Hand-over after the visit to the parcel operator.

They run short delivery hops from vans and want a six-rotor delivery drone with a payload box. One person prepares it, flies it to a landing pad, releases the parcel by radio after touchdown, and the recipient takes it out by hand. They will take 30 aircraft a year.

What they need:

- Payload is 5 kg of goods, up to 350 x 290 x 180 mm.
- It flies for 10 minutes with the full load and lands with a fifth of the charge left.
- For gusts it needs thrust of 1.5 times its loaded weight for 3 seconds.
- Loaded mass is at most 32 kg, so that two people can lift it.
- Ready to fly, it stays inside a 2.7 m circle, the clear area of their pads.
- In the van it has a space 1.3 m square and 0.7 m high. Getting it from van to flight-ready and back must need no tools.
- It must refuse to start with the parcel missing or not secured.
- A hard landing at three times its loaded weight, spread over its feet, must leave no lasting damage.
- It works from 0 to 45 °C on dusty ground and may be caught in light rain.

They already own chargers and a stock of batteries, and we must use these: six-cell lithium polymer, 22.2 V, 16 Ah, 15C, 190 x 76 x 63 mm, 2.05 kg, with QS8 plugs. How many we use is up to us.

On price, they compare us with a leased van round. We need a build cost near €9,000 without batteries, and no more than €10,000 of tooling over the whole product, because 30 a year will not pay back more. They expect to replace damaged arms and motors in their own workshop.

---

**What the load and the pad ask for**

I start with mass. My target estimate is 20 kg with batteries and an empty box. Adding up a frame made mostly of aluminium, with its wiring, gives nearer 23.5 kg, so I size for that. With 5 kg of goods it is 28.5 kg, and each of the six rotors holds 28.5 x 9.81 / 6 = 47 N in hover. For structure I take 150 N, one rotor's full thrust.

The pad allows a 2.7 m circle. Used to the limit, it would take blades of about 850 mm on rotors 920 mm from the centre. They would hover on less power, but the bending where the arms leave the hub would rise by 14%. Folding blades of 760 mm can be bought in matched pairs, and moulding our own would eat the tooling money. With the rotors at 825 mm, neighbouring blade circles clear each other by 65 mm and the span over the tips is 2,410 mm.

I estimate 10 A per rotor at 45 N and 2,500 rpm, so about 63 A in all at 28.5 kg. Two of the customer's packs in parallel would put 126 A through the common leads, more than the 100 A that 16 mm² wire carries. In series they give 44.4 V and 63 A. Flight time is 16 Ah x 0.8 / 63 A = 12 minutes.

Each motor is a direct-drive outrunner wound for 100 rpm per volt, so 44.4 V gives 4,440 rpm unloaded. At 45 N it needs at most 444 W / 262 rad/s = 1.7 N m, against 2.4 N m rated. At 1.5 times the weight it needs about 2.6 N m, inside the 5.5 N m peak that the controller allows for 3 s. A gearbox would only add mass. Two 6901 bearings carry the shaft. The lower one sits against a shoulder and takes the lift; the upper one slides on a wave spring.

**Getting 2.4 m into a van**

The arms have to fold. Folding them down is the obvious way, but the pod's edge would hang 447 + 44 = 491 mm below an arm axis that stands 487 mm above the ground. I could raise the aircraft, since the van has height to spare. The stronger objection is that a hard landing would then swing the arms down about the hinge's free axis, with only the lock to stop them. I fold sideways about a vertical pivot, where the fork's cheeks still hold the arm level.

The pivot is 378 mm out and 30 mm beside the tube's axis. After 112° the rotor lies 514 mm from the centre, and with the 44 mm pod radius the folded aircraft fits a 1.12 m circle. The blades swing back along the tube.

The pivot bolt can't be the flight joint. Its 0.3 mm of play over 29 mm of knuckle would be 4.6 mm at the rotor, and the bending there is 150 N x 0.447 m = 67 N m. So fork and knuckle each carry half of a coarse thread and a 7° cone. A collar screwed over both by hand wedges the tube into a V in the fork. An O-ring in the collar drags on the tube against shaking loose. Whether a hand-tight collar holds under that load and vibration has to be tested.

The outer tube is 35 x 1.2 mm 6061. At its locating hole it sees 56 N m over 1,041 mm³, or 54 MPa; the hole's notch triples that to 162 MPa, of a yield near 240. The inner arm is an octagon 36 mm across flats, which gives flat seats at the hub and can't turn. It sees about 80 MPa where the hub plates end.

**Holding six arms at the hub**

A sintered nylon hub needs no mould, but nylon is some forty times less stiff than aluminium, and every arm would tilt up under thrust. So the nylon is only a housing, standing 0.5 mm clear of each arm. Two 2 mm aluminium rings clamp the upper and lower flats, with six braced webs between them.

At the root screws the moment is 150 N x 0.70 m = 105 N m. Over 36 mm that is 2.9 kN on each flat. Four M4 screws at 3 N m hold about 3.7 kN, if the friction coefficient reaches 0.25. A slip test of the anodised faces must prove that, or the joint needs fitted pins. The legs bolt to the lower ring. I estimate 340 MPa there when one rotor pulls against held legs, so that ring is 7075 and the upper one 6061.

**Box, latch and batteries**

I could hang the box from a hook, but then the latch and the cardboard lid would carry 5 kg. Instead it stands on two crossbars between the skids and slides out toward the tail. With 1.3 kg allowed for the box itself, each bar takes 31 N, about 11 MPa in a 20 x 1.5 mm tube.

The latch only stops the sliding. An 8 mm pin crosses a slotted guide and a fin on the lid, in double shear. A standard servo with a 15 mm crank draws the pin 19 mm, which leaves its tip 1.3 mm clear of the slot. A funnel guides the fin in, and the latch accepts boxes 3 mm too tall or too low. A reed switch sees a magnet in the fin and the servo reports its angle; the aircraft arms only when both are right.

The packs ride above the box in a laser-cut cage, each in a bay 92 mm wide and 70 mm high. That leaves 6 mm over a pack for tolerance and swelling. Straps and foam hold them, and they load from the nose. The two upper bays stay empty.

**Making thirty a year**

Thirty sets don't pay for injection moulds, so brackets, tees and housings are sintered PA12. Plates are cut by laser and tubes are sawn. Forks, knuckles and pod caps come to 180 of each a year and have shapes that would waste much of a milled block, so they are investment-cast in A356. The pod is milled, because it needs a true seat for the motor and cooling ribs under the transistors. The canopy is vacuum-formed ASA over one tool, and the octagonal profile needs one extrusion die.

**Wires and assembly**

Each arm carries two 12 AWG leads and a signal pair inside its tubes, behind a 30 A fuse. Between their two bushes lie 706 mm of wire over a 668 mm span. I estimate that a fold takes 30 mm of that slack.

The hub is built first: lower ring with webs, distribution board, arms, upper ring. Each drive is soldered and run on the bench, then its lead is drawn through the arm, plugs first. Cage, latch and landing gear are built as one unit, which joins the hub with eight bolts, two ring lugs and the latch's plug. Avionics, canopy, propellers and packs follow. In service a drive is changed whole with its lead. A propeller hub and its top plate are reamed together and replaced as a pair.

**Check against the brief**

The collar switches, the pin switch, the rain protection and the parachute named below are still missing from the model that follows, and all four hold up its release.

- Payload 5 kg: met at the crossbars, which see 11 MPa of some 240; each of their tees carries about 16 N. The card floor spans 264 mm between them and is still to be load-tested. The box has 398 x 324 mm inside and 202 mm under the hanger's pegs: met.
- 10 minutes with a fifth left: 12 minutes on estimated current, or 10 at the full 32 kg; to be tested, also at 0 °C, where the packs give less.
- 1.5 times the weight for 3 s: met on motor torque. At the full 32 kg it takes about 3,300 rpm, against 4,440 unloaded, which needs a trial on nearly spent packs. The current is about 116 A, or 138 A at the full 32 kg, more than the main wire, the 100 A fuse and the 110 A sockets carry steadily, so all three are to be tested at the higher load.
- 32 kg loaded: to be weighed. I estimate 28.5 kg, or 30.5 kg with the parachute. Aluminium costs about 3.5 kg over my target.
- 2.7 m circle: met, 2.41 m.
- Van space: met across, at 1.12 m. The height is 594 mm to the top of the satellite receiver, but the parachute's fit is still to be checked: the canopy's top stands at 566 mm, which leaves 134 mm above it.
- No tools: met; collars, clips, straps and plugs all work by hand. Nothing senses a loose collar, so it stays on the pre-flight list. That isn't enough, as the arm could fold in flight: arming must depend on a switch at each collar. Its setting has to be worked out: scatter in the cones moves a tight collar by up to 4 mm, while half a turn loose moves it only 3 mm.
- No start without a secured parcel: missed. The two sensors ensure it only as long as the latch's link is whole; the pin itself isn't sensed, and needs a switch of its own. All six contacts of the latch's plug are taken, so that switch has to go in series with the parcel's. Its place has to be worked out: the parcel's reed switch lies only 11 mm from the pin's axis, and a magnet in the pin could close it with no parcel there.
- Release by radio: met on force; the servo pulls 1.0 N m / 15 mm = 67 N, and the pin drags with about 37 N even under the box's whole weight. The flight controller must block it until touchdown.
- Hard landing: to be tested. The skid tube sees 91 MPa at three times the full 32 kg, and about 210 at its tee screws' holes, still below yield, but the nylon joints are unproven and the cushions have only about 5 mm of stroke. The joints' loads have to be worked out, and the cushions thickened if they bottom.
- Heat, dust and rain: heat and dust are to be tested; rain is missed. The hub has a gasket, but the cage is open and the box is card: packs and plugs need a rain cover, and the box a water-resistant coating.
- Workshop repair: met; arms and drives unbolt.
- Cost and tooling: not costed; both totals are due before release. Sintered nylon, laser-cut plate, bought blades and the absence of injection moulds serve both; the casting tools, the canopy's tool and the extrusion die count against the tooling limit, and the parachute against the build cost.
- Series packs mean that losing either one stops all rotors, and the aircraft falls. I keep them for the lower current, but it needs a parachute of at most 2 kg that fires by itself from its own battery, with its lowest working height tested. Its mount has to be worked out: the pull as it opens must go into the hub's metal plates, not the 2 mm canopy, and its lines must stay clear of the blades.

design.py (build123d, millimetres) builds the pieces and their assembly, and ends with product, the parts list, where each made piece names the folder of its shop programs. Its other words: bodies: what moves as one, the first standing still; joins: how the copies of a body hold; joints: a tree, each at 0 in the pose drawn; stops: copies that meet at the end of a range; loops: pins that close a linkage; order: each copy with the way it comes from, and how far; show: about six seconds of the product at work; carries: the load of its use; yearly: how many are made in a year; spec: the ratings, loads, sizes and flows of such a product; drives: what moves each axis; tools: tool points with their payload; balances: it walks, flies, swims or balances; harnesses: wires and cables with their ends, holds and runs, cut to length; tolerances: datums, sizes and fits that matter, by piece. Part 1 of 4:

FILE: design.py
"""Parcel delivery hexacopter with folding arms. The tail is at -y; arms 1 to 6 run anticlockwise from +x."""
import functools
import math

from build123d import *


# Layout. Along an arm, x runs from the hub's centre and z from the arm's axis.
ARM_COUNT = 6
ARM_STEP = 360 // ARM_COUNT
ARM_Z = 487
ROTOR_X = 825
SLIP = 0.3  # play of a tube in a sintered socket, on the diameter
CLEAR = {2.5: 2.7, 3: 3.4, 4: 4.5, 5: 5.3}  # clearance holes
PITCH = {2.5: 0.45, 3: 0.5, 4: 0.7, 5: 0.8, 6.35: 0.706, 7: 0.75}
PILOT = 2.3  # hole for a 2.9 tapping screw

ROTOR_ANGLES = (78, 56, 39, 0, 142, 52)  # propeller hubs, from +x
BLADE_ANGLES = ((0, 0), (-90, 90), (0, 0), (0, 0), (0, 0), (0, 0))
CLIP_ANGLES = (65, 130, 163, 158, 30, 22)
COLLAR_TURNS_OUT = (0, 0, 0, 0, 0, 27)

# Hub
HUB_FACE = 167
HUB_QUARTER = [(HUB_FACE, 36), (134, 60), (114, 127), (44.7, HUB_FACE)]
HUB_CORNER, HUB_CHAMFER = 8, 4
HUB_BOTTOM, HUB_TOP, HUB_WALL = -33, 26, 3
# Two metal rings on the arms' upper and lower flats, and six webs between them, close the arms' moments; the nylon shell only houses them
PLATE_T, PLATE_TIP, PLATE_WAIST, PLATE_OPENING = 2, (150, 10), (117, 22), 81
PLATE_EAR = [(116, 48), (116, 106), (101.5, 122), (91, 128), (80, 127)]
WEB_R, WEB_T, WEB_SCREW, WEB_THREAD, WEB_POST, WEB_BRACE = 100, 6, 30, 8, 8, 4
PLATE_SCREW_R, PLATE_SCREW_ANGLES = 111, (90, 270)
SOCKET_START, RIB, FLOOR_RIB = 157, 2, 7
SOCKET_ROOM = 0.5  # round an arm in the shell, so that only the plates seat it; the root ring covers the gap
ROOT_SCREWS, ROOT_POCKET = (104, 117, 130, 143), 9
TAIL_GROOVES, TAIL_GROOVE_PITCH = 8, 10
LAMP_Z, LENS_SPIGOT = 15, 10
BUTTON_Z, BUTTON_PANEL = 13, 4  # arming button in the nose
AERIAL_Z, SMA_D = 10, 6.35
RING_D, RING_LENGTH, RING_RIBS = 52, 15, 40

# Canopy: a dome with a raised ridge between two stepped shoulders
GASKET_T, GASKET_SQUEEZE = 3, 1
CANOPY_Z = HUB_TOP + GASKET_T - GASKET_SQUEEZE
CANOPY_WALL, CANOPY_SKIRT = 2, ((0.5, 7), (5, 14), (23, 56))  # skirt: inset, height
DOME_TOP, DOME_RIM, DOME_R = 36, 11, 171
CREASE = 10  # width of a crease's slope
CANOPY_ROWS = (  # y, ridge half width, ridge rise, shoulder half width, shoulder rise
    ((-172, 44, 3, 62, 2), (-130, 45, 5, 70, 4), (-85, 47, 6, 79, 6), (-44, 48, 7, 88, 7)),
    ((-44, 48, 7, 88, 7), (-26, 48, 7, 108, 7)),
    ((-26, 48, 7, 108, 7), (14, 48, 7, 110, 8), (54, 48, 7, 107, 10), (94, 47, 7, 97, 12), (134, 46, 6, 79, 8), (172, 44, 4, 58, 2)))
CANOPY_SCREW_X, CANOPY_SEAT, CANOPY_SEAT_T = 155, 14.4, 2.4  # the sheet thins least on the flat seats
SEAL_WASHER, SEAL_SQUEEZE = (3.2, 6, 1), 0.15

# Boards and avionics in the hub
MAIN_GROMMET, SMALL_GROMMET = (25, 19, 31), (12, 8, 16)  # hole, bore, flange
MAIN_GROOVE, SMALL_GROOVE, FLOOR_GROOVE, GROMMET_LIP = 2, 1.2, 2.5, 0.8
BELLY_MAIN_HOLE, BELLY_SERVO_HOLE = (0, 70), (-2, -74)
POWER_BOARD_R, POWER_BOARD_T, POWER_BOARD_Z = 62, 2, -10  # z of its back; it is reached from above
SIGNAL_SOCKET_ANGLE, TERMINAL_PITCH = 16, 18
TERMINAL, TERMINAL_SPIGOT, LUG_T = (11, 8), 7, 1.5  # the main leads' ring lugs are screwed on two brass terminals: diameter, height
PACK_VOLTS, HOVER_AMPS, RATED_AMPS = 44.4, 10, 25
POWER_BOARD_HOLE, POWER_BOARD_HOLES = 3.2, [(x, y) for x in (-28, 28) for y in (-17, 17)]
DECK, DECK_T = (194, 54), 1.5
DECK_HOLES, CLINCH = [(x, y) for x in (-91, 91) for y in (-22, 22)], (4.2, 6.3, 1.5)  # clinch nut: hole, body, height
CONTROLLER, POWER_MODULE, RADIO, MODULE_X = (73, 46, 18), (30, 44, 14), (30, 44, 12), 64
DAMPER_T = 3
JST = {"SH": (1, 2.3, 3.2), "GH": (1.25, 1.6, 4.5), "XH": (2.5, 2.6, 6)}  # a socket's pitch, width beyond its pins, and height
PORTS = {  # lead: x, nose (1) or tail (-1) face, series, pins
    "Flight controller": {"Loom": (4, -1, "GH", 12), "Lamp": (22, -1, "SH", 2), "Supply": (-27, 1, "GH", 5), "Button": (-12, 1, "GH", 2),
                          "Mast": (2, 1, "GH", 6), "Telemetry": (16, 1, "GH", 4), "Control": (28, 1, "GH", 3)},
    "Power module": {"Feed": (0, -1, "XH", 2), "Supply": (0, 1, "GH", 5)},
    "Radio": {"Control": (-6, 1, "GH", 3), "Telemetry": (6, 1, "GH", 4)}}

# Inner arm and fold
INNER_FLATS, INNER_WALL, INNER_START, INNER_END = 36, 1.2, 95, 365
DECK_Z = INNER_FLATS / 2 + PLATE_T  # the hub plates' outer faces lie this far above and below the arms' axes
ARM_RIB = (6.5, 6)  # width and depth of the rib under the top flat, which gives its screws 1.5 d of thread
NUT_STRIP, STRIP_ENDS = 8, (ROOT_SCREWS[0] - 5, ROOT_SCREWS[-1] + 5)  # a square bar takes the lower root screws, and leaves the wires a smooth floor
STRIP_Z = INNER_WALL + (NUT_STRIP - INNER_FLATS) / 2
ROOT_BUSH_X, ROOT_BUSH_T, ROOT_BUSH_BORE, ROOT_BUSH_SLIT = 110.5, 8, 9, 0.6
FORK_START, FORK_D = 312, 43
FORK_SCREWS, FORK_SEAT, FORK_BOSS = (322, 350), 22.8, 7.5  # two screws clamp the arm's top flat; the tips of four more key its sides
BLOCK_START, BLOCK_END, BLOCK_HALF, BLOCK_SIDE, CHEEK_POCKET = 358, 386, 24, -42, 5
FOLD_X, FOLD_Y, FOLD_ANGLE = 378, -30, 112
KNUCKLE_R, KNUCKLE_HALF = 8, 14.5
FOLD_WASHER, FOLD_PLAY = (5.3, 10, 1), 0.4
CHEEK_Z = KNUCKLE_HALF + FOLD_PLAY / 2 + FOLD_WASHER[2]
FOLD_NUT_Z, WIRE_WAY = -19, 2 * CHEEK_Z
SPLIT, END_GAP = 1, 0.5  # gaps between the fork's tongue and the knuckle: along the split, and at the ends
CRADLE_ANGLE, CRADLE_RELIEF = 20, 0.3  # the tube wedges between two flanks of the tongue and stays clear of the rest
THREAD_D, THREAD_DEPTH, THREAD_LEAD, THREAD_END = 46, 1.5, 6, 422
THREAD_FLANK, THREAD_PLAY, THREAD_LEAD_IN = 0.4, 0.3, (2.5, 1.4)
CONE_START, TONGUE_END, SLEEVE_END = 428, 440, 465
CONE_R, CONE_ANGLE, COLLAR_TAKE_UP = 21.4, 7, 4  # the take-up outlasts 1 of scatter on the cones' diameters
COLLAR_START, COLLAR_END, COLLAR_D, COLLAR_RIBS = 407, 474, 53, 28
COLLAR_FREE_TURNS, FLUTE_START, FLUTE_D, FLUTE_DEPTH = 27, 412, 12, 0.5
COLLAR_RING, COLLAR_RING_X, COLLAR_GROOVE = (35, 1.5), 471.5, (37.4, 2)  # an O-ring drags on the tube, so that the collar can't shake loose
TUBE_D, TUBE_WALL, TUBE_START = 35, 1.2, 396
DOWEL, DOWEL_HOLE, DOWEL_X, DOWEL_Z = (3, 4), 3.1, 452, 15.4
CLIP_X, CLIP_Y, CLIP_WIDTH, CLIP_LUG, CLIP_HALF = 372, 33, 14, 10, 17
CLIP_RANGE, CLIP_JAW, CLIP_MOUTH = (15, 165), 3.5, 31.5
CLIP_RING, CLIP_GAP = (3, 2), 1.5  # an O-ring, squeezed 25%, keeps the clip where it is put

# Motor pod, from the rotor's axis
MOTOR_D = 88.6
POD_BOTTOM, POD_TOP, POD_FLOOR, POD_EDGE = -21, 5, -18, 3
NECK_START, SADDLE_END, TAPER_START = -97, -50, -68
NECK_HALF, NECK_R, EAR_BOTTOM, CLAMP_SLIT = 27.5, 20.5, -8, 1
POCKET_R, POCKET_CORNER, SPIGOT_D, SPIGOT_Z = 41, 5.5, 84, 1
MOTOR_SCREW_R, MOTOR_BOSS_R, MOTOR_SCREW_Z = 36.5, 5, -12.5
CAP_SCREWS = [(x, y) for x in (-82, -72) for y in (-23.5, 23.5)]
CAP_EAR, CAP_PIN_X, CAP_PIN_Z = 5.5, -77, 23.5
WIRE_HOLE_D, WIRE_HOLE_Z, BUSH_WALL, BUSH_LENGTH = 14, -8.5, 2.2, 7
ARM_LAMP_X = -32
FIN_GROOVES, FIN_GROOVE, FIN_START = (-15, -10, -5, 0, 5, 10, 15), (3, 1.6), -15  # cooling ribs under the transistors
ESC_R, ESC_T, ESC_POST, ESC_POST_D = 38.5, 1.6, 1.7, 7
ESC_HOLE_R, ESC_HOLE_ANGLES = 22, (90, 180, 270)
PHASE_PAD_X, PHASE_ROWS = 11.5, (-13, 0, 13)
ESC_PAD, ESC_PAD_T = (20, 0, 24, 38), 2  # thermal pad under the transistors, squeezed 15%: x, y, length, width

# Motor
CARRIER_TOP, RING_Z, RING_TOP, BELL_Z, BELL_TOP = 8, 9.5, 35.5, 36, 40
CARRIER_RECESS = (15, 31, 5)  # radii, z
EDGE_BREAK = 0.4  # under the carrier's rim, where a hand meets it
SKIRT_R, SKIRT_Z = 40, 33
VENTS, VENT_WIDTH, VENT_R, VENT_Z = 12, 10, 26, 38.3  # the lands between the bell's vents are the vanes of a fan
STATOR_D, STATOR_BORE, STATOR_Z, STACK, SLOTS, POLES = 81, 36, 12, 20, 24, 28
END_TURNS, AIR_GAP, RING_BORE = 3, 0.4, 85.6
BEARING, BEARING_RING, BALL_D, BEARING_ZS = (12, 24, 6), 15.8, 3.2, (5, 26)  # 6901
SPACER = (12.5, 15, BEARING_ZS[1] - BEARING_ZS[0] - BEARING[2])  # between the inner rings: bore, outside, length
PRELOAD_SPRING = (20, 23.6, 0.3, 1.2)  # bore, outside, sheet, working height (30 N, 2.1 free)
SHAFT_HEAD, SHAFT_PRESS, BEARING_PRESS = (16, 2), 0.04, 0.01  # the journal is ground to m5
BOND_PLAY = 0.03  # on the diameter of a seat for retaining compound
PHASE_HOLE_X = -29

# Propeller
PROP_D, BLADE_PIVOT = 760, 26
PROP_SCREWS = [(x, y) for x in (-10, 10) for y in (-12, 12)]  # four M3 on a 31 mm circle
PROP_FOOT_D, PROP_FOOT_T, PROP_BAR = 40, 4, (94, 16, 15)
PROP_POCKETS, PROP_POCKET = [(-38, 0), (0, 0), (38, 0)], (12, 12)  # under the bar: diameter, depth
PROP_PLATE, PROP_PLATE_SCREWS = (100, 17, 3), [(-8, 0), (8, 0)]  # black countersunk screws
ROOT_WIDTH, ROOT_LENGTH, ROOT_T = 24, 32, 9
BLADE_WASHER, BLADE_BOLT = (6.4, 12, 0.5), (6, 20, 5, 9.5)  # bolt: shoulder, its length, thread, its length
BLADE_SHIM, BLADE_SPRING = (6.1, 12, 0.5), (6.4, 12, 0.5, 1.5)  # a wave washer, 2.6 free, pinches each root between its PTFE washers
BLADE_Z = PROP_BAR[2] + BLADE_WASHER[2] + ROOT_T / 2
BLADE_SHIM_Z = BLADE_Z + ROOT_T / 2 + BLADE_WASHER[2]
PLATE_Z = BLADE_SHIM_Z + BLADE_SHIM[2] + BLADE_SPRING[3]
BLADE_BOLT_Z = PLATE_Z + PROP_PLATE[2] - BLADE_BOLT[1]
CAMBER, TRAILING_EDGE = 0.045, 0.8
BLADE_ROWS = (  # radius, chord, leading edge, pitch angle, thickness
    (44, 22, 11, 0, 8.4), (58, 25, 12, 2, 8.4), (76, 35, 15, 13, 7.8), (100, 48, 19, 20, 7.2), (128, 53, 21, 18, 6.8), (170, 51, 21, 15, 6.2),
    (225, 44, 19, 12, 5.2), (280, 35, 16, 10, 4), (325, 28, 13, 9, 3), (355, 23, 11, 8, 2.3), (372, 18, 8, 8, 1.7), (PROP_D / 2, 11, 3, 8, 1.2))

# Landing gear
GEAR_D, GEAR_WALL = 20, 1.5
SKID_X, SKID_Z, SKID_LENGTH = 275, 18, 574
LEG_Y, LEG_SPLAY = 100, 21
TEE_D, TEE_RUN, TEE_BRANCH, TEE_SEAT, TEE_BOLT, BOLT_FLAT = 25.4, 32, 52, 13, 36, 12.2  # the tees leave the cushions 5 of stroke
TEE_BAND, SLEEVE_D = (28, 12), 27  # the band round a tee's bolt: diameter, width; the sleeve of a leg's flange
CROSSBAR_Y = LEG_Y + TEE_RUN
CUSHION_LENGTH, CUSHION_ROUND = 85, 5
FLANGE_T, FLANGE_SLEEVE, FLANGE_BOLT = 5, 32, 23
FLANGE_HOLES, FLANGE_INSERT = [(-8, -19), (-8, 19)], 8

# Battery cage
FLOOR_Z, FLOOR_T, PANEL_T = 277, 2.5, 1.2
BAY_WIDTH, BAY_HEIGHT, CAGE_DEPTH = 93, 70, 300
SHELF_Z = FLOOR_Z + FLOOR_T + BAY_HEIGHT
ROOF_Z = SHELF_Z + PANEL_T + BAY_HEIGHT
TIERS = (FLOOR_Z + FLOOR_T, SHELF_Z + PANEL_T)
BAYS, WALLS = (-BAY_WIDTH / 2, BAY_WIDTH / 2), (-BAY_WIDTH, 0, BAY_WIDTH)
FLOOR_WIDTH, SHELF_WIDTH, ROOF_WIDTH = 382, 350, 276
WALL_LENGTH, END_WIDTH, END_Y = 294, 91, -146
CELL_PITCH, CELL, BRACE = 94, (74, 50), 8
TAB, TAB_LENGTH, TAB_PLAY, LASER_SLOT = 16, 2.5, 0.3, 0.72  # the narrowest slot is that share of a plate's thickness
WALL_TABS, END_TABS = ((-70, 70), (-115, 115)), ((-28, 28), (0,))  # below, above
POST_D, POSTS = 8, [(x, y) for x in (-104, 104) for y in (-130, 130)]
POST_LENGTH, POST_THREAD = ROOF_Z - TIERS[0], 12
PACK, PACK_PAD, STRAP = (76, 190, 63), (76, 188, 1), (20, 1.2)  # 6 is left over a pack for its tolerance and swelling
PACK_TAB, PACK_PORT_X = (20, 50, 1), 24  # pull tab and balance socket, on either side of the strap
SIDE_PAD_T, TOP_PAD_T, FOAM_PAD, PAD_RAMP = 8.9, 6.5, (120, 12), (4, 25)  # foam beside and over a pack, squeezed 1 and 0.5
CAGE_WIRE_HOLE = (124, -62)
PLUG_Y, PLUG_XS, PLUG_HEIGHT, PLUG_SCREWS = 136, (-55, 55), 14, (-18, 18)
BRACKET_T, BRACKET_BOLTS = 3, [(-83, 7), (83, 7)]
SOCKET_BODY, SOCKET_FLANGE = (27, 14, 16), (44, 18, 2.5)  # QS8
FUSE, FUSE_TAB, FUSE_XS, FUSE_Y = (41, 12, 8), 1, (-15, 15), 6  # MIDI
FUSE_POST, FUSE_THREAD, SOLDER_CUP = (10, FUSE_Y + SOCKET_BODY[2]), 9, (6, 6)  # post: flats, length
FUSE_WASHER = (5.3, 10, 0.5)

# Parcel and its latch
CARTON, CARD_T = (330, 410, 215), 3
CARTON_LIP, CARTON_SEAM = 10, 1
FLAP, FLAP_INSET, FLAP_GAP = 30, 8, 0.1
STAPLE, STAPLE_WIRE, STAPLE_X, STAPLE_SLANT = (11.4, 6), (0.6, 0.75), 150, 50
STAPLE_ZS = [30 + 51 * pair + 11 * k for pair in range(4) for k in range(2)]
CARTON_Z = SKID_Z + GEAR_D / 2
LATCH_Z, PIN_D, PIN_TIP, PIN_EYE, PIN_FLAT = 256, 8, -14, 40, 2
PIN_TAIL, PIN_PLAY, PIN_NOSE = 6, 0.06, (3, 6)  # nose: diameter at the tip, length
GUIDE_X, GUIDE_Y, GUIDE_BOTTOM, GUIDE_SLOT = (-14, 26), (-18, 22), -7, (8, 23)
FIN_NOSE, FIN_TAIL, FIN_TOP, FIN_POINT = 17, -18, 12.5, (2, 9)  # the fin's nose stops on the slot's end with its eye in line with the pin
HANGER_FOOT, HANGER_PEGS, PEG_D, PEG_LENGTH = (70, 110, 2.5), [(0, -40), (0, 40)], 16, 10
FUNNEL, FUNNEL_WALL = ((GUIDE_Y[0], 4), (-51, 16), (-132, 24)), 3  # y, half width between its walls
FUNNEL_SCREWS = [(side * x, y) for x, y in ((14, -27), (29, -102)) for side in (-1, 1)]
SENSOR, SENSOR_AT, MAGNET = (6, 25), (-11, 3), (6, 3)  # a reed switch sees a magnet in the fin when the parcel is home: y, z
CARTON_SCATTER = 3  # how much taller or lower a carton may be and still latch
GUIDE_SCREWS, GUIDE_FLARE = [(x, y) for x in (-9, 21) for y in (-9, 9)], (1, 4)
CRANK, CRANK_SWING, LINK, LINK_T, LINK_BOLT = 15, 40, 55, 5, (4, 6, 3, 7)
SERVO, SERVO_AXIS, SERVO_UP, SERVO_EARS, HORN_FACE = (40.4, 20, 36.7), 10.1, 10, (54.5, 2.5), 16.6  # standard servo case
SERVO_MID = SERVO_AXIS - SERVO[0] / 2
SERVO_HOLES = [(SERVO_MID + x, y) for x in (-24.75, 24.75) for y in (-5, 5)]
SERVO_Z = FLOOR_Z - SERVO[1] / 2 - 0.5
CRANK_PIN_Z = SERVO_Z - CRANK * math.cos(math.radians(CRANK_SWING))
LINK_SLOPE = math.degrees(math.asin((LATCH_Z - CRANK_PIN_Z) / LINK))
CRANK_PIN_X = PIN_EYE + LINK * math.cos(math.radians(LINK_SLOPE))
SERVO_X = CRANK_PIN_X + CRANK * math.sin(math.radians(CRANK_SWING))
SERVO_Y = PIN_FLAT - HORN_FACE
SERVO_FEET, SERVO_FOOT_T = [(SERVO_MID + x, -15) for x in (-26, 26)], 4

# Satellite receiver's mast on arm 1
MAST_X, MAST_D, MAST_WALL, MAST_BOTTOM, MAST_TOP = 240, 12, 1, 31, 86
MAST_BAND, MAST_EAR_Y, MAST_EAR_HALF = 14, -25, 5
DISH_D, DISH_TOP, RECEIVER_D, RECEIVER_H = 46, 92, 64, 15

UP = (Align.CENTER, Align.CENTER, Align.MIN)
DOWN = (Align.CENTER, Align.CENTER, Align.MAX)
CUT = Mode.SUBTRACT


# ---- Features that several pieces share

def polar(radius, angle):
    return radius * math.cos(math.radians(angle)), radius * math.sin(math.radians(angle))


def rod(d, start, end, mode=Mode.ADD):
    """A round boss, or with CUT a hole, between two points."""
    way = Vector(end) - Vector(start)
    add(Solid.make_cylinder(d / 2, way.length, Plane(start, z_dir=way)), mode=mode)


def block(xs, ys, zs, mode=Mode.ADD):
    """A square pad, or with CUT a pocket, between limits."""
    add(Solid.make_box(xs[1] - xs[0], ys[1] - ys[0], zs[1] - zs[0], Plane((xs[0], ys[0], zs[0]))), mode=mode)


def countersink():
    """For an ISO 10642 M3 head."""
    Cone(1.5, 3.36, 1.86, align=DOWN, mode=CUT)


def octagon(flats, x):
    """The inner arm's section, standing across it at x."""
    with BuildSketch(Plane.YZ.offset(x)) as section:
        RegularPolygon(flats / 2, 8, major_radius=False, rotation=22.5)
    return section.sketch


def turned(points, plane=Plane.XZ):
    """Half the section of a round piece."""
    with BuildSketch(plane) as section:
        Polygon(*points, align=None)
    return section.sketch


def hub_outline(inset=0.0, z=0.0, corner=None):
    half = [(x, -y) for x, y in HUB_QUARTER[::-1]] + HUB_QUARTER
    with BuildSketch(Plane.XY.offset(z)) as outline:
        Polygon(*half, *[(-x, -y) for x, y in half], align=None)
        if inset:
            offset(amount=-inset, kind=Kind.INTERSECTION)
        fillet(outline.vertices(), corner or HUB_CORNER - inset)
    return outline.sketch


def hub_wall(edge, side_x, side_y, z):
    """The middle of one of the hub's slanted walls, with its z pointing out and its y up."""
    a, b = (Vector(side_x * x, side_y * y, z) for x, y in HUB_QUARTER[edge:edge + 2])
    out = (b - a).cross(Vector(0, 0, side_x * side_y)).normalized()
    return Plane((a + b) / 2, Vector(0, 0, 1).cross(out), out).location


def flange_plan(grow=0.0):
    with BuildSketch() as plan:
        Polygon((-16, -26), (-2, -26), (11, -6), (11, 6), (-2, 26), (-16, 26), align=None)
        fillet(plan.vertices(), 5)
        if grow:
            offset(amount=grow)
    return plan.sketch


def leg_x(z):
    return SKID_X - (z - SKID_Z) * math.tan(math.radians(LEG_SPLAY))


def leg_run(z):
    """How far up a leg the height z lies, from the skid's axis."""
    return (z - SKID_Z) / math.cos(math.radians(LEG_SPLAY))


AERIAL_WALLS = [hub_wall(1, side, -1, AERIAL_Z) for side in (1, -1)]
MAST_WIRE_WALL = hub_wall(0, 1, 1, LAMP_Z)
PLATE_SCREWS = [polar(PLATE_SCREW_R, angle) for angle in PLATE_SCREW_ANGLES]
WEB_HOLES = [(x, side) for side in (-1, 1) for x in (-WEB_SCREW, WEB_SCREW)]
ESC_HOLES = [polar(ESC_HOLE_R, angle) for angle in ESC_HOLE_ANGLES]
MOTOR_SCREWS = [polar(MOTOR_SCREW_R, 45 + 90 * k) for k in range(4)]
FLANGE_ZS = (FLOOR_Z, ARM_Z - DECK_Z)
LEG_TOPS = [Rot(0, 0, turn) * Pos(leg_x(FLANGE_ZS[1]), y) for turn in (0, 180) for y in (-LEG_Y, LEG_Y)]
LEG_HOLES = [TEE_BOLT, *(leg_run(z) - FLANGE_BOLT for z in FLANGE_ZS)]
FORK_SEATS = [Pos(x, 0, FORK_SEAT) for x in FORK_SCREWS]
FORK_KEYS = [Rot(angle, 0, 0) * seat for angle in (-90, 90) for seat in FORK_SEATS]
FOLD_STOP = [Vector(FOLD_X, FOLD_Y) + Vector(run, -KNUCKLE_R).rotate(Axis.Z, -FOLD_ANGLE) for run in (6, 20)]
TUBE_HOLES = (DOWEL_X, ROTOR_X + CAP_PIN_X)

# A folded tube as the next arm clockwise sees it: its clip stands square to it
FOLDED = Rot(0, 0, ARM_STEP) * Pos(FOLD_X, FOLD_Y) * Rot(0, 0, -FOLD_ANGLE) * Pos(-FOLD_X, -FOLD_Y)
CLIP_STOWED = ARM_STEP - FOLD_ANGLE + 90
CLIP_REACH = round(-(FOLDED.inverse() * Pos(CLIP_X, CLIP_Y)).position.Y, 1)


# ---- Hub and canopy

def make_hub():
    floor, post_top = HUB_BOTTOM + HUB_WALL, CANOPY_Z + CANOPY_SEAT - CANOPY_SEAT_T

    def pockets(grow):
        """Under the root screws and round the legs' flanges the floor rises to the lower plate."""
        flange = flange_plan(SLIP + grow)
        with BuildPart() as room:
            with BuildSketch(Plane.XY.offset(HUB_BOTTOM)):
                with PolarLocations((ROOT_SCREWS[0] + ROOT_SCREWS[-1]) / 2, ARM_COUNT):
                    SlotCenterToCenter(ROOT_SCREWS[-1] - ROOT_SCREWS[0], ROOT_POCKET + 2 * grow)
                with Locations(*LEG_TOPS):
                    add(flange)
            extrude(amount=-DECK_Z - HUB_BOTTOM)
            with Locations(*[top * Pos(0, 0, -DECK_Z) * Rot(0, -LEG_SPLAY, 0) for top in LEG_TOPS]):
                rod(SLEEVE_D + 2 * (SLIP + grow), (0, 0, 10), (0, 0, -FLANGE_SLEEVE))
            split(bisect_by=Plane.XY.offset(-DECK_Z), keep=Keep.BOTTOM)
        return room.part

    rims, rooms, socket = pockets(RIB), pockets(0), INNER_FLATS + 2 * SOCKET_ROOM
    with BuildPart() as hub:
        extrude(hub_outline(0, HUB_BOTTOM), HUB_TOP - HUB_BOTTOM)
        chamfer(hub.edges().group_by(Axis.Z)[0], HUB_CHAMFER)
        with BuildPart(mode=CUT) as room:
            extrude(hub_outline(HUB_WALL, floor), HUB_TOP - floor)
            chamfer(room.edges().group_by(Axis.Z)[0], HUB_WALL)
            add(rims, mode=CUT)
            with PolarLocations(0, 4, 45):
                block((0, PLATE_OPENING + 30), (-RIB / 2, RIB / 2), (floor, floor + FLOOR_RIB), CUT)
        add(rooms, mode=CUT)
        # Bosses for the lower plate and the power board, and seats for two grommets
        for places, top in ((PLATE_SCREWS, -DECK_Z), (POWER_BOARD_HOLES, POWER_BOARD_Z)):
            with Locations(*places):
                rod(7.5, (0, 0, floor), (0, 0, top))
                rod(PILOT, (0, 0, top - 9), (0, 0, top), CUT)
        for (x, y), size, seat in ((BELLY_MAIN_HOLE, MAIN_GROMMET, MAIN_GROOVE), (BELLY_SERVO_HOLE, SMALL_GROMMET, SMALL_GROOVE)):
            rod(size[0], (x, y, HUB_BOTTOM), (x, y, floor), CUT)
            rod(size[2] + 2, (x, y, HUB_BOTTOM), (x, y, floor - seat), CUT)
        # Arm sockets, with the canopy posts on top
        with BuildPart(mode=Mode.PRIVATE) as bore:
            extrude(octagon(socket, SOCKET_START), HUB_FACE - SOCKET_START)
            loft([octagon(socket, HUB_FACE - 1), octagon(socket + 4, HUB_FACE + 1)])
        with PolarLocations(0, ARM_COUNT):
            add(extrude(octagon(socket + 2 * HUB_WALL, SOCKET_START), HUB_FACE - 1 - SOCKET_START, mode=Mode.PRIVATE))
            rod(7.8, (CANOPY_SCREW_X, 0, 19), (CANOPY_SCREW_X, 0, post_top))
            block((CANOPY_SCREW_X, HUB_FACE - 1), (-3, 3), (19, HUB_TOP - 1))
            rod(4, (CANOPY_SCREW_X, 0, post_top - 8), (CANOPY_SCREW_X, 0, post_top), CUT)  # M3 heat-set insert
            add(bore.part, mode=CUT)
        # Tail: a fluted lower edge and the status light
        block((-42, 42), (-HUB_FACE + 2, -HUB_FACE + 7), (floor - 1, -12))
        with GridLocations(TAIL_GROOVE_PITCH, 0, TAIL_GROOVES, 1):
            block((-3, 3), (-HUB_FACE, -HUB_FACE + 3), (HUB_BOTTOM, -15), CUT)
        rod(LENS_SPIGOT, (0, -HUB_FACE, LAMP_Z), (0, -HUB_FACE + HUB_WALL, LAMP_Z), CUT)
        rod(14, (0, HUB_FACE - 1, BUTTON_Z), (0, HUB_FACE - BUTTON_PANEL, BUTTON_Z))
        rod(7.2, (0, HUB_FACE, BUTTON_Z), (0, HUB_FACE - BUTTON_PANEL, BUTTON_Z), CUT)  # 7 mm panel button
        with Locations(*AERIAL_WALLS):
            rod(6.5, (0, 0, 1), (0, 0, -HUB_WALL - 1), CUT)  # SMA bulkhead
        with Locations(MAST_WIRE_WALL):
            rod(SMALL_GROMMET[0], (0, 0, 1), (0, 0, -HUB_WALL - 1), CUT)
            rod(SMALL_GROMMET[2] + 2, (0, 0, 1), (0, 0, SMALL_GROOVE - HUB_WALL), CUT)
    return hub.part


def canopy_section(row, wall):
    y, ridge, ridge_rise, shoulder, shoulder_rise = row
    ridge, shoulder, edge = ridge - 0.4 * wall, shoulder - 0.6 * wall, HUB_FACE + 5

    def dome(x, rise):
        return x, y, DOME_TOP - (DOME_TOP - DOME_RIM) * (x * x + y * y) / DOME_R ** 2 + rise - wall * (1 + 0.15 * (y / DOME_R) ** 2)

    bands = [(-edge, -shoulder - CREASE, 0), (-shoulder, -ridge - CREASE, shoulder_rise), (-ridge, ridge, shoulder_rise + ridge_rise),
             (ridge + CREASE, shoulder, shoulder_rise), (shoulder + CREASE, edge, 0)]
    arcs = [Edge.make_three_point_arc(dome(a, rise), dome((a + b) / 2, rise), dome(b, rise)) for a, b, rise in bands]
    slopes = [Edge.make_line(a @ 1, b @ 0) for a, b in zip(arcs, arcs[1:])]
    under = Wire.make_polygon([arcs[-1] @ 1, (edge, y, -30), (-edge, y, -30), arcs[0] @ 0], close=False)
    return Wire([*arcs, *slopes, *under.edges()])


@functools.cache
def canopy_body(wall=0, below=0):
    """The canopy as one solid; with wall, the room inside it, carried on below the rim."""
    drain, skirt = 20, [(-below * CANOPY_SKIRT[0][0] / CANOPY_SKIRT[0][1], -below), *((inset, z - wall / 3) for inset, z in CANOPY_SKIRT)]
    with BuildPart() as seat:  # a screw's seat drains over the rim
        for rise in (0, 30):
            with BuildSketch(Plane.XY.offset(CANOPY_SEAT - (CANOPY_SEAT_T if wall else 0) + rise)):
                SlotCenterToCenter(drain, 7 + 0.15 * wall + 2.6 * rise)
        loft(ruled=True)
    with BuildPart() as body:
        for rows in CANOPY_ROWS:
            add(Solid.make_loft([canopy_section(row, wall) for row in rows]))
        loft([hub_outline(wall + inset, z, HUB_CORNER - wall) for inset, z in skirt], ruled=True, mode=Mode.INTERSECT)
        with PolarLocations(CANOPY_SCREW_X + drain / 2, ARM_COUNT):
            add(seat.part, mode=CUT)
    return body.part


def make_canopy():
    outside, inside = canopy_body(), canopy_body(CANOPY_WALL, 4)
    with BuildPart() as canopy:
        add(outside)
        add(inside, mode=CUT)
        with PolarLocations(CANOPY_SCREW_X, ARM_COUNT):
            rod(CLEAR[3], (0, 0, 0), (0, 0, CANOPY_SEAT + 1), CUT)
    return canopy.part


def make_canopy_gasket():
    with BuildPart() as gasket:
        extrude(hub_outline(), GASKET_T)
        extrude(hub_outline(HUB_WALL + 1), GASKET_T, mode=CUT)
    return gasket.part


def hub_ring(ears=False):
    """The plan of a hub plate: a point over each arm, and a waist or a leg's ear between two arms."""
    def flat(corner, angle):
        return [Vector(corner[0], side * corner[1]).rotate(Axis.Z, angle) for side in (-1, 1)]

    before, after = flat(PLATE_TIP, ARM_STEP)
    between = PLATE_EAR if ears else [*flat(PLATE_WAIST, ARM_STEP / 2), before]
    quarter = [Vector(point) for point in (PLATE_TIP, *between, after, PLATE_WAIST[::-1])]
    corners = [*quarter, *[Vector(-point.X, point.Y) for point in quarter[::-1]]]
    with BuildSketch() as ring:
        Polygon(*corners, *[-point for point in corners], align=None)
        fillet(ring.vertices(), 6)
        with BuildSketch(mode=CUT) as opening:
            RegularPolygon(PLATE_OPENING, ARM_COUNT, major_radius=False)
            fillet(opening.vertices(), 20)
        for x in ROOT_SCREWS:
            with PolarLocations(x, ARM_COUNT):
                Circle(CLEAR[4] / 2, mode=CUT)
        with PolarLocations(WEB_R, ARM_COUNT, ARM_STEP / 2), GridLocations(0, 2 * WEB_SCREW, 1, 2):
            Circle(CLEAR[3] / 2, mode=CUT)
    return ring.sketch


def make_upper_hub_plate():
    ring = hub_ring()
    with BuildPart() as plate:
        with BuildSketch():
            add(ring)
            with Locations(*DECK_HOLES):
                Circle(CLINCH[0] / 2, mode=CUT)
        extrude(amount=PLATE_T)
    return plate.part


def make_lower_hub_plate():  # the legs stand under its four ears
    ring = hub_ring(ears=True)
    with BuildPart() as plate:
        with BuildSketch():
            add(ring)
            with Locations(*LEG_TOPS), Locations(*FLANGE_HOLES):
                Circle(CLEAR[4] / 2, mode=CUT)
            with Locations(*PLATE_SCREWS):
                Circle(CLEAR[3] / 2, mode=CUT)
        extrude(amount=PLATE_T)
    return plate.part


def make_hub_web():  # stands between two arms and takes the shear from plate to plate
    span, half = 2 * WEB_SCREW, INNER_FLATS / 2
    with BuildPart() as web:
        with BuildSketch():
            with GridLocations(span, 0, 2, 1):
                Rectangle(WEB_POST, INNER_FLATS)
            for side in (-1, 1):
                Rectangle(span + WEB_BRACE, WEB_BRACE, rotation=side * math.degrees(math.atan2(INNER_FLATS - WEB_BRACE, span)))
        extrude(amount=WEB_T)
        for x, side in WEB_HOLES:
            tapped_hole(3, (x, side * half, WEB_T / 2), (0, -side, 0), WEB_THREAD)
    return web.part


def make_control_deck():
    with BuildPart() as deck:
        with BuildSketch():
            RectangleRounded(*DECK, 5)
            with Locations(*DECK_HOLES):
                Circle(CLEAR[3] / 2, mode=CUT)
        extrude(amount=DECK_T)
    return deck.part


def make_damping_pad():
    with BuildPart() as pad:
        with BuildSketch():
            RectangleRounded(CONTROLLER[0] - 5, CONTROLLER[1] - 6, 3)
        extrude(amount=DAMPER_T)
    return pad.part


def make_power_board():
    with BuildPart() as board:
        with BuildSketch():
            Circle(POWER_BOARD_R)
            with Locations(*POWER_BOARD_HOLES):
                Circle(POWER_BOARD_HOLE / 2, mode=CUT)
            with GridLocations(TERMINAL_PITCH, 0, 2, 1):
                Circle(TERMINAL_SPIGOT / 2 + 0.1, mode=CUT)
        extrude(amount=POWER_BOARD_T)
    return board.part


def make_tail_lens():
    with BuildPart() as lens:
        with BuildSketch() as face:
            Polygon((-9, -11), (9, -11), (14, 11), (-14, 11), align=None)
            fillet(face.vertices(), 2.5)
        extrude(amount=5)
        chamfer(lens.edges().group_by(Axis.Z)[-1], 1.5)
        rod(LENS_SPIGOT - SLIP, (0, 0, 0), (0, 0, -5))
        chamfer(lens.edges().group_by(Axis.Z)[0], 0.5)
        rod(5.1, (0, 0, -5), (0, 0, 3), CUT)  # 5 mm lamp
    return lens.part


def make_root_ring():
    with BuildPart() as ring:
        rod(RING_D, (0, 0, 0), (RING_LENGTH, 0, 0))
        chamfer(ring.edges().filter_by(GeomType.CIRCLE).sort_by(Axis.X)[-1], 2)
        with BuildSketch(Plane.YZ):
            with PolarLocations(RING_D / 2, RING_RIBS, 180 / RING_RIBS):
                Rectangle(2, 1.6)
        extrude(amount=RING_LENGTH, mode=CUT)
        extrude(octagon(INNER_FLATS + SLIP, 0), RING_LENGTH, mode=CUT)
        loft([octagon(INNER_FLATS + SLIP + 1.6, 0), octagon(INNER_FLATS + SLIP, 0.8)], mode=CUT)
    return ring.part


# ---- Arms

def arm_bore():
    """The corners of the inner arm's hollow, as (y, z)."""
    wall, half, rib = INNER_FLATS / 2 - INNER_WALL, ARM_RIB[0] / 2, INNER_FLATS / 2 - ARM_RIB[1]
    corners = [polar(wall / math.cos(math.pi / 8), 112.5 + 45 * k) for k in range(8)]
    return [*corners, (half + 0.5, wall), (half, rib), (-half, rib), (-half - 0.5, wall)]


def make_root_bush():  # slit to go over the leads; keeps the fold's pull off the plugs
    with BuildPart() as bush:
        with BuildSketch():
            Polygon(*arm_bore(), align=None)
            Circle(ROOT_BUSH_BORE / 2, mode=CUT)
            Rectangle(INNER_FLATS, ROOT_BUSH_SLIT, rotation=45, align=(Align.MIN, Align.CENTER), mode=CUT)
            with Locations((0, STRIP_Z)):
                Rectangle(NUT_STRIP, NUT_STRIP, mode=CUT)
        extrude(amount=ROOT_BUSH_T)
    return bush.part


def make_inner_arm():
    with BuildPart() as arm:
        extrude(octagon(INNER_FLATS, 0), INNER_END - INNER_START)
        with BuildSketch(Plane.YZ):
            Polygon(*arm_bore(), align=None)
        extrude(amount=INNER_END - INNER_START, mode=CUT)
        with Locations(*[(x - INNER_START, 0) for x in ROOT_SCREWS]):
            rod(4, (0, 0, 0), (0, 0, INNER_FLATS), CUT)
            rod(CLEAR[4], (0, 0, 0), (0, 0, -INNER_FLATS), CUT)
        with Locations(*[(x - INNER_START, 0) for x in FORK_SCREWS]):
            rod(3, (0, 0, 0), (0, 0, INNER_FLATS), CUT)
            rod(DOWEL_HOLE, (0, -INNER_FLATS, 0), (0, INNER_FLATS, 0), CUT)
    return arm.part


def make_nut_strip():
    with BuildPart() as strip:
        block(STRIP_ENDS, (-NUT_STRIP / 2, NUT_STRIP / 2), (-NUT_STRIP / 2, NUT_STRIP / 2))
        with Locations(*[(x, 0) for x in ROOT_SCREWS]):
            Cylinder(4 / 2, NUT_STRIP, mode=CUT)
    return strip.part


def thread_groove(floor_r, open_r, floor_width, x):
    """One turn of a right-handed trapezoidal groove about the arm's axis, from x."""
    open_width = floor_width + 2 * THREAD_FLANK * abs(open_r - floor_r)
    corners = ((floor_r, -floor_width), (open_r, -open_width), (open_r, open_width), (floor_r, floor_width))
    section = Face(Wire.make_polygon([(r, 0, width / 2) for r, width in corners]))
    turn = Solid.sweep(section, Wire([Edge.make_helix(THREAD_LEAD, THREAD_LEAD, floor_r)]), is_frenet=True)
    return Plane((x, 0, 0), (0, 1, 1), (1, 0, 0)) * turn


GROOVE_FLOOR = THREAD_LEAD / 2 - THREAD_FLANK * THREAD_DEPTH


def cone_r(x):
    return CONE_R - (x - CONE_START) * math.tan(math.radians(CONE_ANGLE))


@functools.cache
def half_sleeve(side):
    """One half of the threaded cone that the fork (1) and the knuckle (-1) form. Its cone is centred on its own split face, so the collar bears on its crown."""
    with BuildPart() as sleeve:
        crest, (run, drop) = THREAD_D / 2, THREAD_LEAD_IN
        revolve(turned([(BLOCK_END, 0), (THREAD_END, 0), (THREAD_END, crest - drop), (THREAD_END - run, crest), (BLOCK_END, crest)]), Axis.X)
        for x in range(BLOCK_END - 2 * THREAD_LEAD, THREAD_END + THREAD_LEAD, THREAD_LEAD):
            add(thread_groove(THREAD_D / 2 - THREAD_DEPTH, THREAD_D / 2 + 0.5, GROOVE_FLOOR, x), mode=CUT)
        split(bisect_by=Plane((0, side * SPLIT / 2, 0), z_dir=(0, side, 0)))
        cone = [(THREAD_END, SPLIT / 2), (TONGUE_END, SPLIT / 2), (TONGUE_END, cone_r(TONGUE_END)), (CONE_START, CONE_R), (THREAD_END, CONE_R)]
        middle = Axis((0, side * SPLIT / 2, 0), (1, 0, 0))
        revolve(turned([(x, side * y) for x, y in cone], Plane.XY).rotate(middle, -90), middle, 180)
    return sleeve.part


def cradle(stock=0.0):
    """The section of the tube's room in the tongue, as (y, z): two flanks that touch the tube, and a relief between them."""
    r, slope = TUBE_D / 2 - stock, math.radians(CRADLE_ANGLE)
    with BuildSketch() as room:
        with Locations((-r, 0)):
            SlotCenterToCenter(2 * r + SPLIT, 2 * (r + CRADLE_RELIEF))
        Polygon((r / math.sin(slope), 0), (0, r / math.cos(slope)), (-r, r / math.cos(slope)), (-r, -r / math.cos(slope)), (0, -r / math.cos(slope)), align=None, mode=Mode.INTERSECT)
    return room.sketch


def clip_flank(angle, side, run):
    """A point on the flank of the clip's stem, with the clip at that angle."""
    return Vector(CLIP_X, CLIP_Y) + Vector(run, side * CLIP_WIDTH / 2).rotate(Axis.Z, angle)


def fork_casting(stock=0.0):
    """The fork before it is drilled, with that much stock in its cradle."""
    sleeve = half_sleeve(1)
    # A fan of ribs spreads from the pivot on both cheeks
    with BuildPart() as pockets:
        with BuildSketch(Plane.XY.offset(BLOCK_HALF), Plane.XY.offset(-BLOCK_HALF)):
            with Locations((CLIP_X, FOLD_Y + 11)):
                RectangleRounded(BLOCK_END - BLOCK_START - 5, 40, 3)
            with Locations((FOLD_X, FOLD_Y)):
                Circle(7.5, mode=CUT)
                Rectangle(12, 14, align=(Align.CENTER, Align.MAX), mode=CUT)
                with PolarLocations(24, 4, 95, 100):
                    Rectangle(40, 2, mode=CUT)
        extrude(amount=CHEEK_POCKET, both=True)
        rod(FORK_D - 1, (FORK_START, 0, 0), (INNER_END + 2, 0, 0), CUT)
    with BuildPart() as fork:
        add(sleeve)
        extrude(Plane.YZ.offset(TUBE_START - END_GAP) * cradle(stock), SLEEVE_END - TUBE_START, dir=(1, 0, 0), mode=CUT)
        rod(FORK_D, (FORK_START, 0, 0), (BLOCK_START, 0, 0))
        with BuildSketch() as plan:
            Polygon((BLOCK_START, BLOCK_SIDE), (BLOCK_END, BLOCK_SIDE), (BLOCK_END, BLOCK_HALF), (BLOCK_START, BLOCK_HALF), align=None)
            fillet(plan.vertices().group_by(Axis.Y)[0], 6)
        with BuildSketch(Plane.YZ.offset(BLOCK_START), mode=Mode.PRIVATE) as end:
            Polygon((BLOCK_SIDE, -BLOCK_HALF), (BLOCK_HALF, -BLOCK_HALF), (BLOCK_HALF, BLOCK_HALF), (BLOCK_SIDE, BLOCK_HALF), align=None)
            fillet(end.vertices().group_by(Axis.X)[-1], 21)
        add(extrude(amount=BLOCK_HALF, both=True, mode=Mode.PRIVATE) & extrude(end.sketch, BLOCK_END - BLOCK_START, mode=Mode.PRIVATE))
        add(pockets.part, mode=CUT)
        # The gap for the knuckle and the wires; its back wall stops the folded arm
        with BuildSketch():
            Polygon(*FOLD_STOP, (BLOCK_END + 1, FOLD_STOP[1].Y), (BLOCK_END + 1, 0), (FOLD_STOP[0].X, 0), align=None)
        extrude(amount=CHEEK_Z, both=True, mode=CUT)
        rod(WIRE_WAY - 0.4, (INNER_END, 0, 0), (TUBE_START, 0, 0), CUT)
        with BuildSketch(Plane.XY.offset(FOLD_NUT_Z)):
            with Locations((FOLD_X, FOLD_Y)):
                RegularPolygon(4.15, 6, major_radius=False)  # M5 nut
        extrude(amount=-BLOCK_HALF, mode=CUT)
        # The clip's lug, with a shoulder at each end of its swing
        front, back = ([clip_flank(angle, side, run) for run in (0, 12)] for angle, side in zip(CLIP_RANGE, (-1, 1)))
        with BuildSketch():
            Polygon((back[1].X, 20), (front[1].X, 20), front[1], front[0], back[0], back[1], align=None)
            with Locations((CLIP_X, CLIP_Y)):
                Circle(CLIP_WIDTH / 2 + 1.5)
                Rectangle(CLIP_WIDTH + 1.5, CLIP_WIDTH / 2, align=(Align.CENTER, Align.MAX))
        extrude(amount=CLIP_LUG, both=True)
        # Socket for the inner arm
        with Locations(*FORK_SEATS, *FORK_KEYS):
            Cylinder(FORK_BOSS / 2, 3, align=DOWN)
        rod(13, (sum(FORK_SCREWS) / 2, 0, 19), (sum(FORK_SCREWS) / 2, 0, FORK_D / 2 + 1))
        extrude(octagon(INNER_FLATS + SLIP, FORK_START), INNER_END - FORK_START, mode=CUT)
        loft([octagon(INNER_FLATS + SLIP + 1, FORK_START), octagon(INNER_FLATS + SLIP, FORK_START + 0.8)], mode=CUT)
    return fork.part


def make_hinge_fork():
    casting = fork_casting()
    with BuildPart() as fork:
        add(casting)
        rod(CLEAR[5], (FOLD_X, FOLD_Y, -BLOCK_HALF), (FOLD_X, FOLD_Y, BLOCK_HALF), CUT)
        rod(CLEAR[3], (CLIP_X, CLIP_Y, -CLIP_LUG), (CLIP_X, CLIP_Y, CLIP_LUG), CUT)
        with Locations(*FORK_SEATS):
            rod(CLEAR[3], (0, 0, -FORK_SEAT / 2), (0, 0, 0), CUT)
        with Locations(*FORK_KEYS):
            rod(3, (0, 0, -FORK_SEAT / 2), (0, 0, 0), CUT)
    return fork.part


def knuckle_bore():
    """The tube's seat, flared at its inner end where the wires bend."""
    seat, way = (TUBE_D + SLIP) / 2, TUBE_D / 2 - TUBE_WALL - 0.5
    with BuildPart() as bore:
        revolve(turned([(BLOCK_END, 0), (SLEEVE_END, 0), (SLEEVE_END, seat + 0.5), (SLEEVE_END - 0.5, seat), (TUBE_START, seat), (TUBE_START, way),
                        (TUBE_START - 3, way), (BLOCK_END, way + 2.5)], Plane.XY), Axis.X)
    return bore.part


def knuckle_casting():
    sleeve, bore, ring = half_sleeve(-1), knuckle_bore(), 2 * cone_r(TONGUE_END) - SPLIT - 0.2
    with BuildPart() as knuckle:
        rod(ring, (TONGUE_END, 0, 0), (SLEEVE_END, 0, 0))
        block((TONGUE_END, TONGUE_END + END_GAP), (-SPLIT / 2, 30), (-30, 30), CUT)
        add(sleeve)
        block((BLOCK_START, BLOCK_END + END_GAP), (-30, 30), (-30, 30), CUT)
        with BuildSketch():
            with Locations((FOLD_X, FOLD_Y)):
                Circle(KNUCKLE_R)
                Polygon((0, -KNUCKLE_R), (14, -KNUCKLE_R), (26, 7), (26, 16), (KNUCKLE_R + END_GAP, 16), (KNUCKLE_R + END_GAP, KNUCKLE_R), (0, KNUCKLE_R), align=None)
        extrude(amount=KNUCKLE_HALF, both=True)
        add(bore, mode=CUT)
    return knuckle.part


def make_hinge_knuckle():
    casting = knuckle_casting()
    with BuildPart() as knuckle:
        add(casting)
        rod(CLEAR[5], (FOLD_X, FOLD_Y, -KNUCKLE_HALF), (FOLD_X, FOLD_Y, KNUCKLE_HALF), CUT)
        rod(DOWEL_HOLE, (DOWEL_X, 0, 0), (DOWEL_X, 0, CONE_R), CUT)
    return knuckle.part


COLLAR_CREST, COLLAR_ROOT = THREAD_D / 2 - THREAD_DEPTH + THREAD_PLAY, THREAD_D / 2 + THREAD_PLAY

COLLAR_RECESSES = (  # radius, from, to: the thread's relief, a stepped chamber that saves weight, and the O-ring's groove
    (COLLAR_ROOT + 0.2, THREAD_END, THREAD_END + COLLAR_TAKE_UP + 1), (24, TONGUE_END, COLLAR_END - 21), (22, COLLAR_END - 21, SLEEVE_END + COLLAR_TAKE_UP - 1),
    (COLLAR_GROOVE[0] / 2, COLLAR_RING_X - COLLAR_GROOVE[1] / 2, COLLAR_RING_X + COLLAR_GROOVE[1] / 2))


def collar_outside():
    """Radius and x, from the neck to the mouth."""
    r = COLLAR_D / 2
    return [(r - 4.5, COLLAR_END), (r - 3, COLLAR_END - 2), (r - 1.5, COLLAR_END - 18), (r, COLLAR_END - 20), (r, COLLAR_START + 0.5), (r - 0.5, COLLAR_START)]


def collar_bore():
    """Radius and x, from the mouth to the neck. Past the thread a cone wedges the tongue onto the tube."""
    mouth, throat, bottom, neck = COLLAR_RECESSES[0][2], TONGUE_END - 2, SLEEVE_END + COLLAR_TAKE_UP, TUBE_D / 2 + 0.2
    return [(COLLAR_CREST + 1, COLLAR_START), (COLLAR_CREST, COLLAR_START + 1), (COLLAR_CREST, mouth), (cone_r(mouth), mouth), (cone_r(throat), throat),
            (cone_r(throat), bottom), (neck + 0.4, bottom), (neck, bottom + 0.4), (neck, COLLAR_END)]


def make_lock_collar():
    with BuildPart() as collar:
        revolve(turned([(x, r) for r, x in collar_outside() + collar_bore()], Plane.XY), Axis.X)
        for r, start, end in COLLAR_RECESSES:
            rod(2 * r, (start, 0, 0), (end, 0, 0), CUT)
        for x in range(BLOCK_END + 2 * THREAD_LEAD, THREAD_END, THREAD_LEAD):
            groove = thread_groove(COLLAR_ROOT, COLLAR_CREST - 0.2, GROOVE_FLOOR + THREAD_PLAY, x + THREAD_LEAD / 2)
            add(groove, mode=CUT)
        with BuildSketch(Plane.YZ.offset(FLUTE_START)):
            with PolarLocations((COLLAR_D + FLUTE_D) / 2 - FLUTE_DEPTH, COLLAR_RIBS, 180 / COLLAR_RIBS):
                Circle(FLUTE_D / 2)
        extrude(amount=COLLAR_END - FLUTE_START, mode=CUT)
    return collar.part


def make_stowage_clip():
    seat = TUBE_D / 2 + 0.1
    throat = CLIP_REACH + math.sqrt(seat ** 2 - (CLIP_MOUTH / 2) ** 2)
    with BuildPart() as clip:
        with BuildSketch(Plane.XZ):
            Polygon((0, -CLIP_HALF), (18, -CLIP_HALF), (44, -12), (CLIP_REACH - 13, -16), (CLIP_REACH - 13, 16), (44, 12), (18, CLIP_HALF), (0, CLIP_HALF), align=None)
            with Locations((CLIP_REACH, 0)):
                Circle(seat + CLIP_JAW)
            lip = CLIP_MOUTH / 2 + CLIP_JAW
            Polygon((throat - 1, -lip), (throat + 9, -lip - 3), (throat + 11, -lip - 1), (throat + 11, lip + 1), (throat + 9, lip + 3), (throat - 1, lip), align=None)
            with Locations((CLIP_REACH, 0)):
                Circle(seat, mode=CUT)
            Polygon((CLIP_REACH, -CLIP_MOUTH / 2), (throat + 1, -CLIP_MOUTH / 2), (throat + 17, -CLIP_MOUTH / 2 - 6), (throat + 17, CLIP_MOUTH / 2 + 6),
                    (throat + 1, CLIP_MOUTH / 2), (CLIP_REACH, CLIP_MOUTH / 2), align=None, mode=CUT)  # lead-in of 20 degrees
        extrude(amount=CLIP_WIDTH / 2, both=True)
        Cylinder(CLIP_WIDTH / 2, 2 * CLIP_HALF)
        rod(CLIP_WIDTH + 5.5, (0, 0, -CLIP_LUG), (0, 0, CLIP_LUG + CLIP_GAP), CUT)
        Cylinder(CLEAR[3] / 2, 2 * CLIP_HALF, mode=CUT)
        with BuildSketch(Plane.XZ.offset(CLIP_WIDTH / 2), Plane.XZ.offset(-CLIP_WIDTH / 2)):
            with Locations((23, 0), (44, 0)):
                RectangleRounded(18, 17, 3)
        extrude(amount=5, both=True, mode=CUT)
    return clip.part


def make_outer_tube():
    with BuildPart() as tube:
        with BuildSketch(Plane.YZ):
            Circle(TUBE_D / 2)
            Circle(TUBE_D / 2 - TUBE_WALL, mode=CUT)
        extrude(amount=ROTOR_X + SADDLE_END - TUBE_START)
        with Locations(*[(x - TUBE_START, 0) for x in TUBE_HOLES]):
            rod(DOWEL_HOLE, (0, 0, 0), (0, 0, TUBE_D), CUT)
    return tube.part


# ---- Pod and motor

def tangent_point(point, radius):
    """Where a line from the point touches a circle about the origin, on its clockwise side."""
    return polar(radius, math.degrees(math.atan2(point[1], point[0]) - math.acos(radius / math.hypot(*point))))


def pod_outline():
    x, y = tangent_point((TAPER_START, NECK_HALF), MOTOR_D / 2)
    with BuildSketch() as outline:
        with BuildLine():
            Polyline((x, y), (TAPER_START, NECK_HALF), (NECK_START, NECK_HALF), (NECK_START, -NECK_HALF), (TAPER_START, -NECK_HALF), (x, -y))
            ThreePointArc((x, -y), (MOTOR_D / 2, 0), (x, y))
        make_face()
        fillet(outline.vertices().group_by(Axis.X)[1], 30)
        fillet(outline.vertices().group_by(Axis.X)[0], 7)
    return outline.sketch


def pod_pocket():
    with BuildSketch() as pocket:
        Circle(POCKET_R)
        with PolarLocations(MOTOR_SCREW_R + 5, 4, 45):
            SlotCenterToCenter(10, 2 * MOTOR_BOSS_R, mode=CUT)
        offset(amount=-POCKET_CORNER)
        offset(amount=POCKET_CORNER)
    return pocket.sketch


def neck_underside():
    """The neck's section below the ears, on the +y side: where its slope leaves the round, and a point beyond the pod."""
    touch, ear = Vector(tangent_point((NECK_HALF, EAR_BOTTOM), NECK_R)), Vector(NECK_HALF, EAR_BOTTOM)
    return touch, touch + (ear - touch) * 1.5


def make_motor_pod():
    touch, beyond = neck_underside()
    outline, pocket = pod_outline(), pod_pocket()
    with BuildPart() as pod:
        extrude(Pos(0, 0, POD_BOTTOM) * outline, POD_TOP - POD_BOTTOM, dir=(0, 0, 1))
        fillet(pod.edges().group_by(Axis.Z)[0], POD_EDGE)
        block((NECK_START, SADDLE_END), (-50, 50), (-CLAMP_SLIT / 2, POD_TOP), CUT)
        rod(TUBE_D, (NECK_START, 0, 0), (SADDLE_END, 0, 0), CUT)
        with BuildSketch(Plane.YZ.offset(NECK_START)):
            with BuildLine():
                Polyline(touch, beyond, (beyond.X, -30), (-beyond.X, -30), (-beyond.X, beyond.Y), (-touch.X, touch.Y))
                ThreePointArc((-touch.X, touch.Y), (0, -NECK_R), touch)
            make_face()
        extrude(amount=SADDLE_END - NECK_START, dir=(1, 0, 0), mode=CUT)
        with BuildSketch(Plane.XY.offset(POD_BOTTOM)):
            with Locations(*[(FIN_START + MOTOR_D / 2, y) for y in FIN_GROOVES]):
                SlotCenterToCenter(MOTOR_D, FIN_GROOVE[0])
        extrude(amount=FIN_GROOVE[1], mode=CUT)
        # The speed controller's room
        extrude(Pos(0, 0, POD_FLOOR) * pocket, POD_TOP - POD_FLOOR, dir=(0, 0, 1), mode=CUT)
        rod(SPIGOT_D, (0, 0, SPIGOT_Z), (0, 0, POD_TOP), CUT)
        rod(WIRE_HOLE_D, (SADDLE_END, 0, WIRE_HOLE_Z), (-30, 0, WIRE_HOLE_Z), CUT)
        rod(LENS_SPIGOT, (ARM_LAMP_X, 0, POD_BOTTOM), (ARM_LAMP_X, 0, POD_FLOOR), CUT)
        with Locations(*ESC_HOLES):
            rod(ESC_POST_D, (0, 0, POD_FLOOR), (0, 0, POD_FLOOR + ESC_POST))
            rod(2.5, (0, 0, POD_BOTTOM), (0, 0, POD_FLOOR + ESC_POST), CUT)
        with Locations(*MOTOR_SCREWS):
            rod(CLEAR[4], (0, 0, POD_BOTTOM), (0, 0, POD_TOP), CUT)
            rod(7.5, (0, 0, POD_BOTTOM), (0, 0, MOTOR_SCREW_Z), CUT)
        with Locations(*CAP_SCREWS):
            rod(3, (0, 0, POD_BOTTOM), (0, 0, 0), CUT)
    return pod.part


def cap_casting():
    with BuildPart() as cap:
        revolve(turned([(NECK_START, 0), (SADDLE_END + 4, 0), (SADDLE_END + 4, NECK_R - 3), (SADDLE_END, NECK_R), (NECK_START + 1, NECK_R), (NECK_START, NECK_R - 1)], Plane.XY), Axis.X)
        for x in (-68, -62, -56):
            rod(2 * NECK_R + 2.5, (x, 0, 0), (x + 2, 0, 0))
        with BuildSketch():
            with Locations(((NECK_START + SADDLE_END) / 2 + 2, 0)):
                RectangleRounded(SADDLE_END - NECK_START - 6, 2 * NECK_HALF, 5)
        extrude(amount=CAP_EAR)
        rod(8, (CAP_PIN_X, 0, 0), (CAP_PIN_X, 0, CAP_PIN_Z))
        block((NECK_START, 0), (-30, 30), (-30, CLAMP_SLIT / 2), CUT)
        block((SADDLE_END - 0.3, 0), (-30, 30), (0, CARRIER_TOP), CUT)
        rod(TUBE_D, (NECK_START, 0, 0), (SADDLE_END + 0.3, 0, 0), CUT)
    return cap.part


def make_pod_cap():
    casting = cap_casting()
    with BuildPart() as cap:
        add(casting)
        with Locations(*CAP_SCREWS):
            rod(CLEAR[3], (0, 0, 0), (0, 0, CAP_EAR), CUT)
        rod(3, (CAP_PIN_X, 0, 0), (CAP_PIN_X, 0, CAP_PIN_Z), CUT)  # this screw's tip keys the tube
    return cap.part


def make_wire_bush():  # guards and grips the leads; a bead of silicone seals it round them
    with BuildPart() as bush:
        with BuildSketch(Plane.YZ):
            Circle(WIRE_HOLE_D / 2)
            Circle(WIRE_HOLE_D / 2 - BUSH_WALL, mode=CUT)
        extrude(amount=BUSH_LENGTH)
    return bush.part


def make_arm_lens():
    with BuildPart() as lens:
        Cone(9, 13, 15, align=DOWN)
        fillet(lens.edges().group_by(Axis.Z)[0], 4)
        chamfer(lens.edges().group_by(Axis.Z)[-1], 0.6)
        with Locations((0, 0, -15)), GridLocations(3.5, 0, 3, 1):
            Box(1.2, 30, 3, mode=CUT)  # flutes that spread the light
        rod(LENS_SPIGOT - SLIP, (0, 0, 0), (0, 0, POD_FLOOR - POD_BOTTOM))
        chamfer(lens.edges().group_by(Axis.Z)[-1], 0.4)
        rod(6, (0, 0, -9), (0, 0, 5), CUT)
    return lens.part
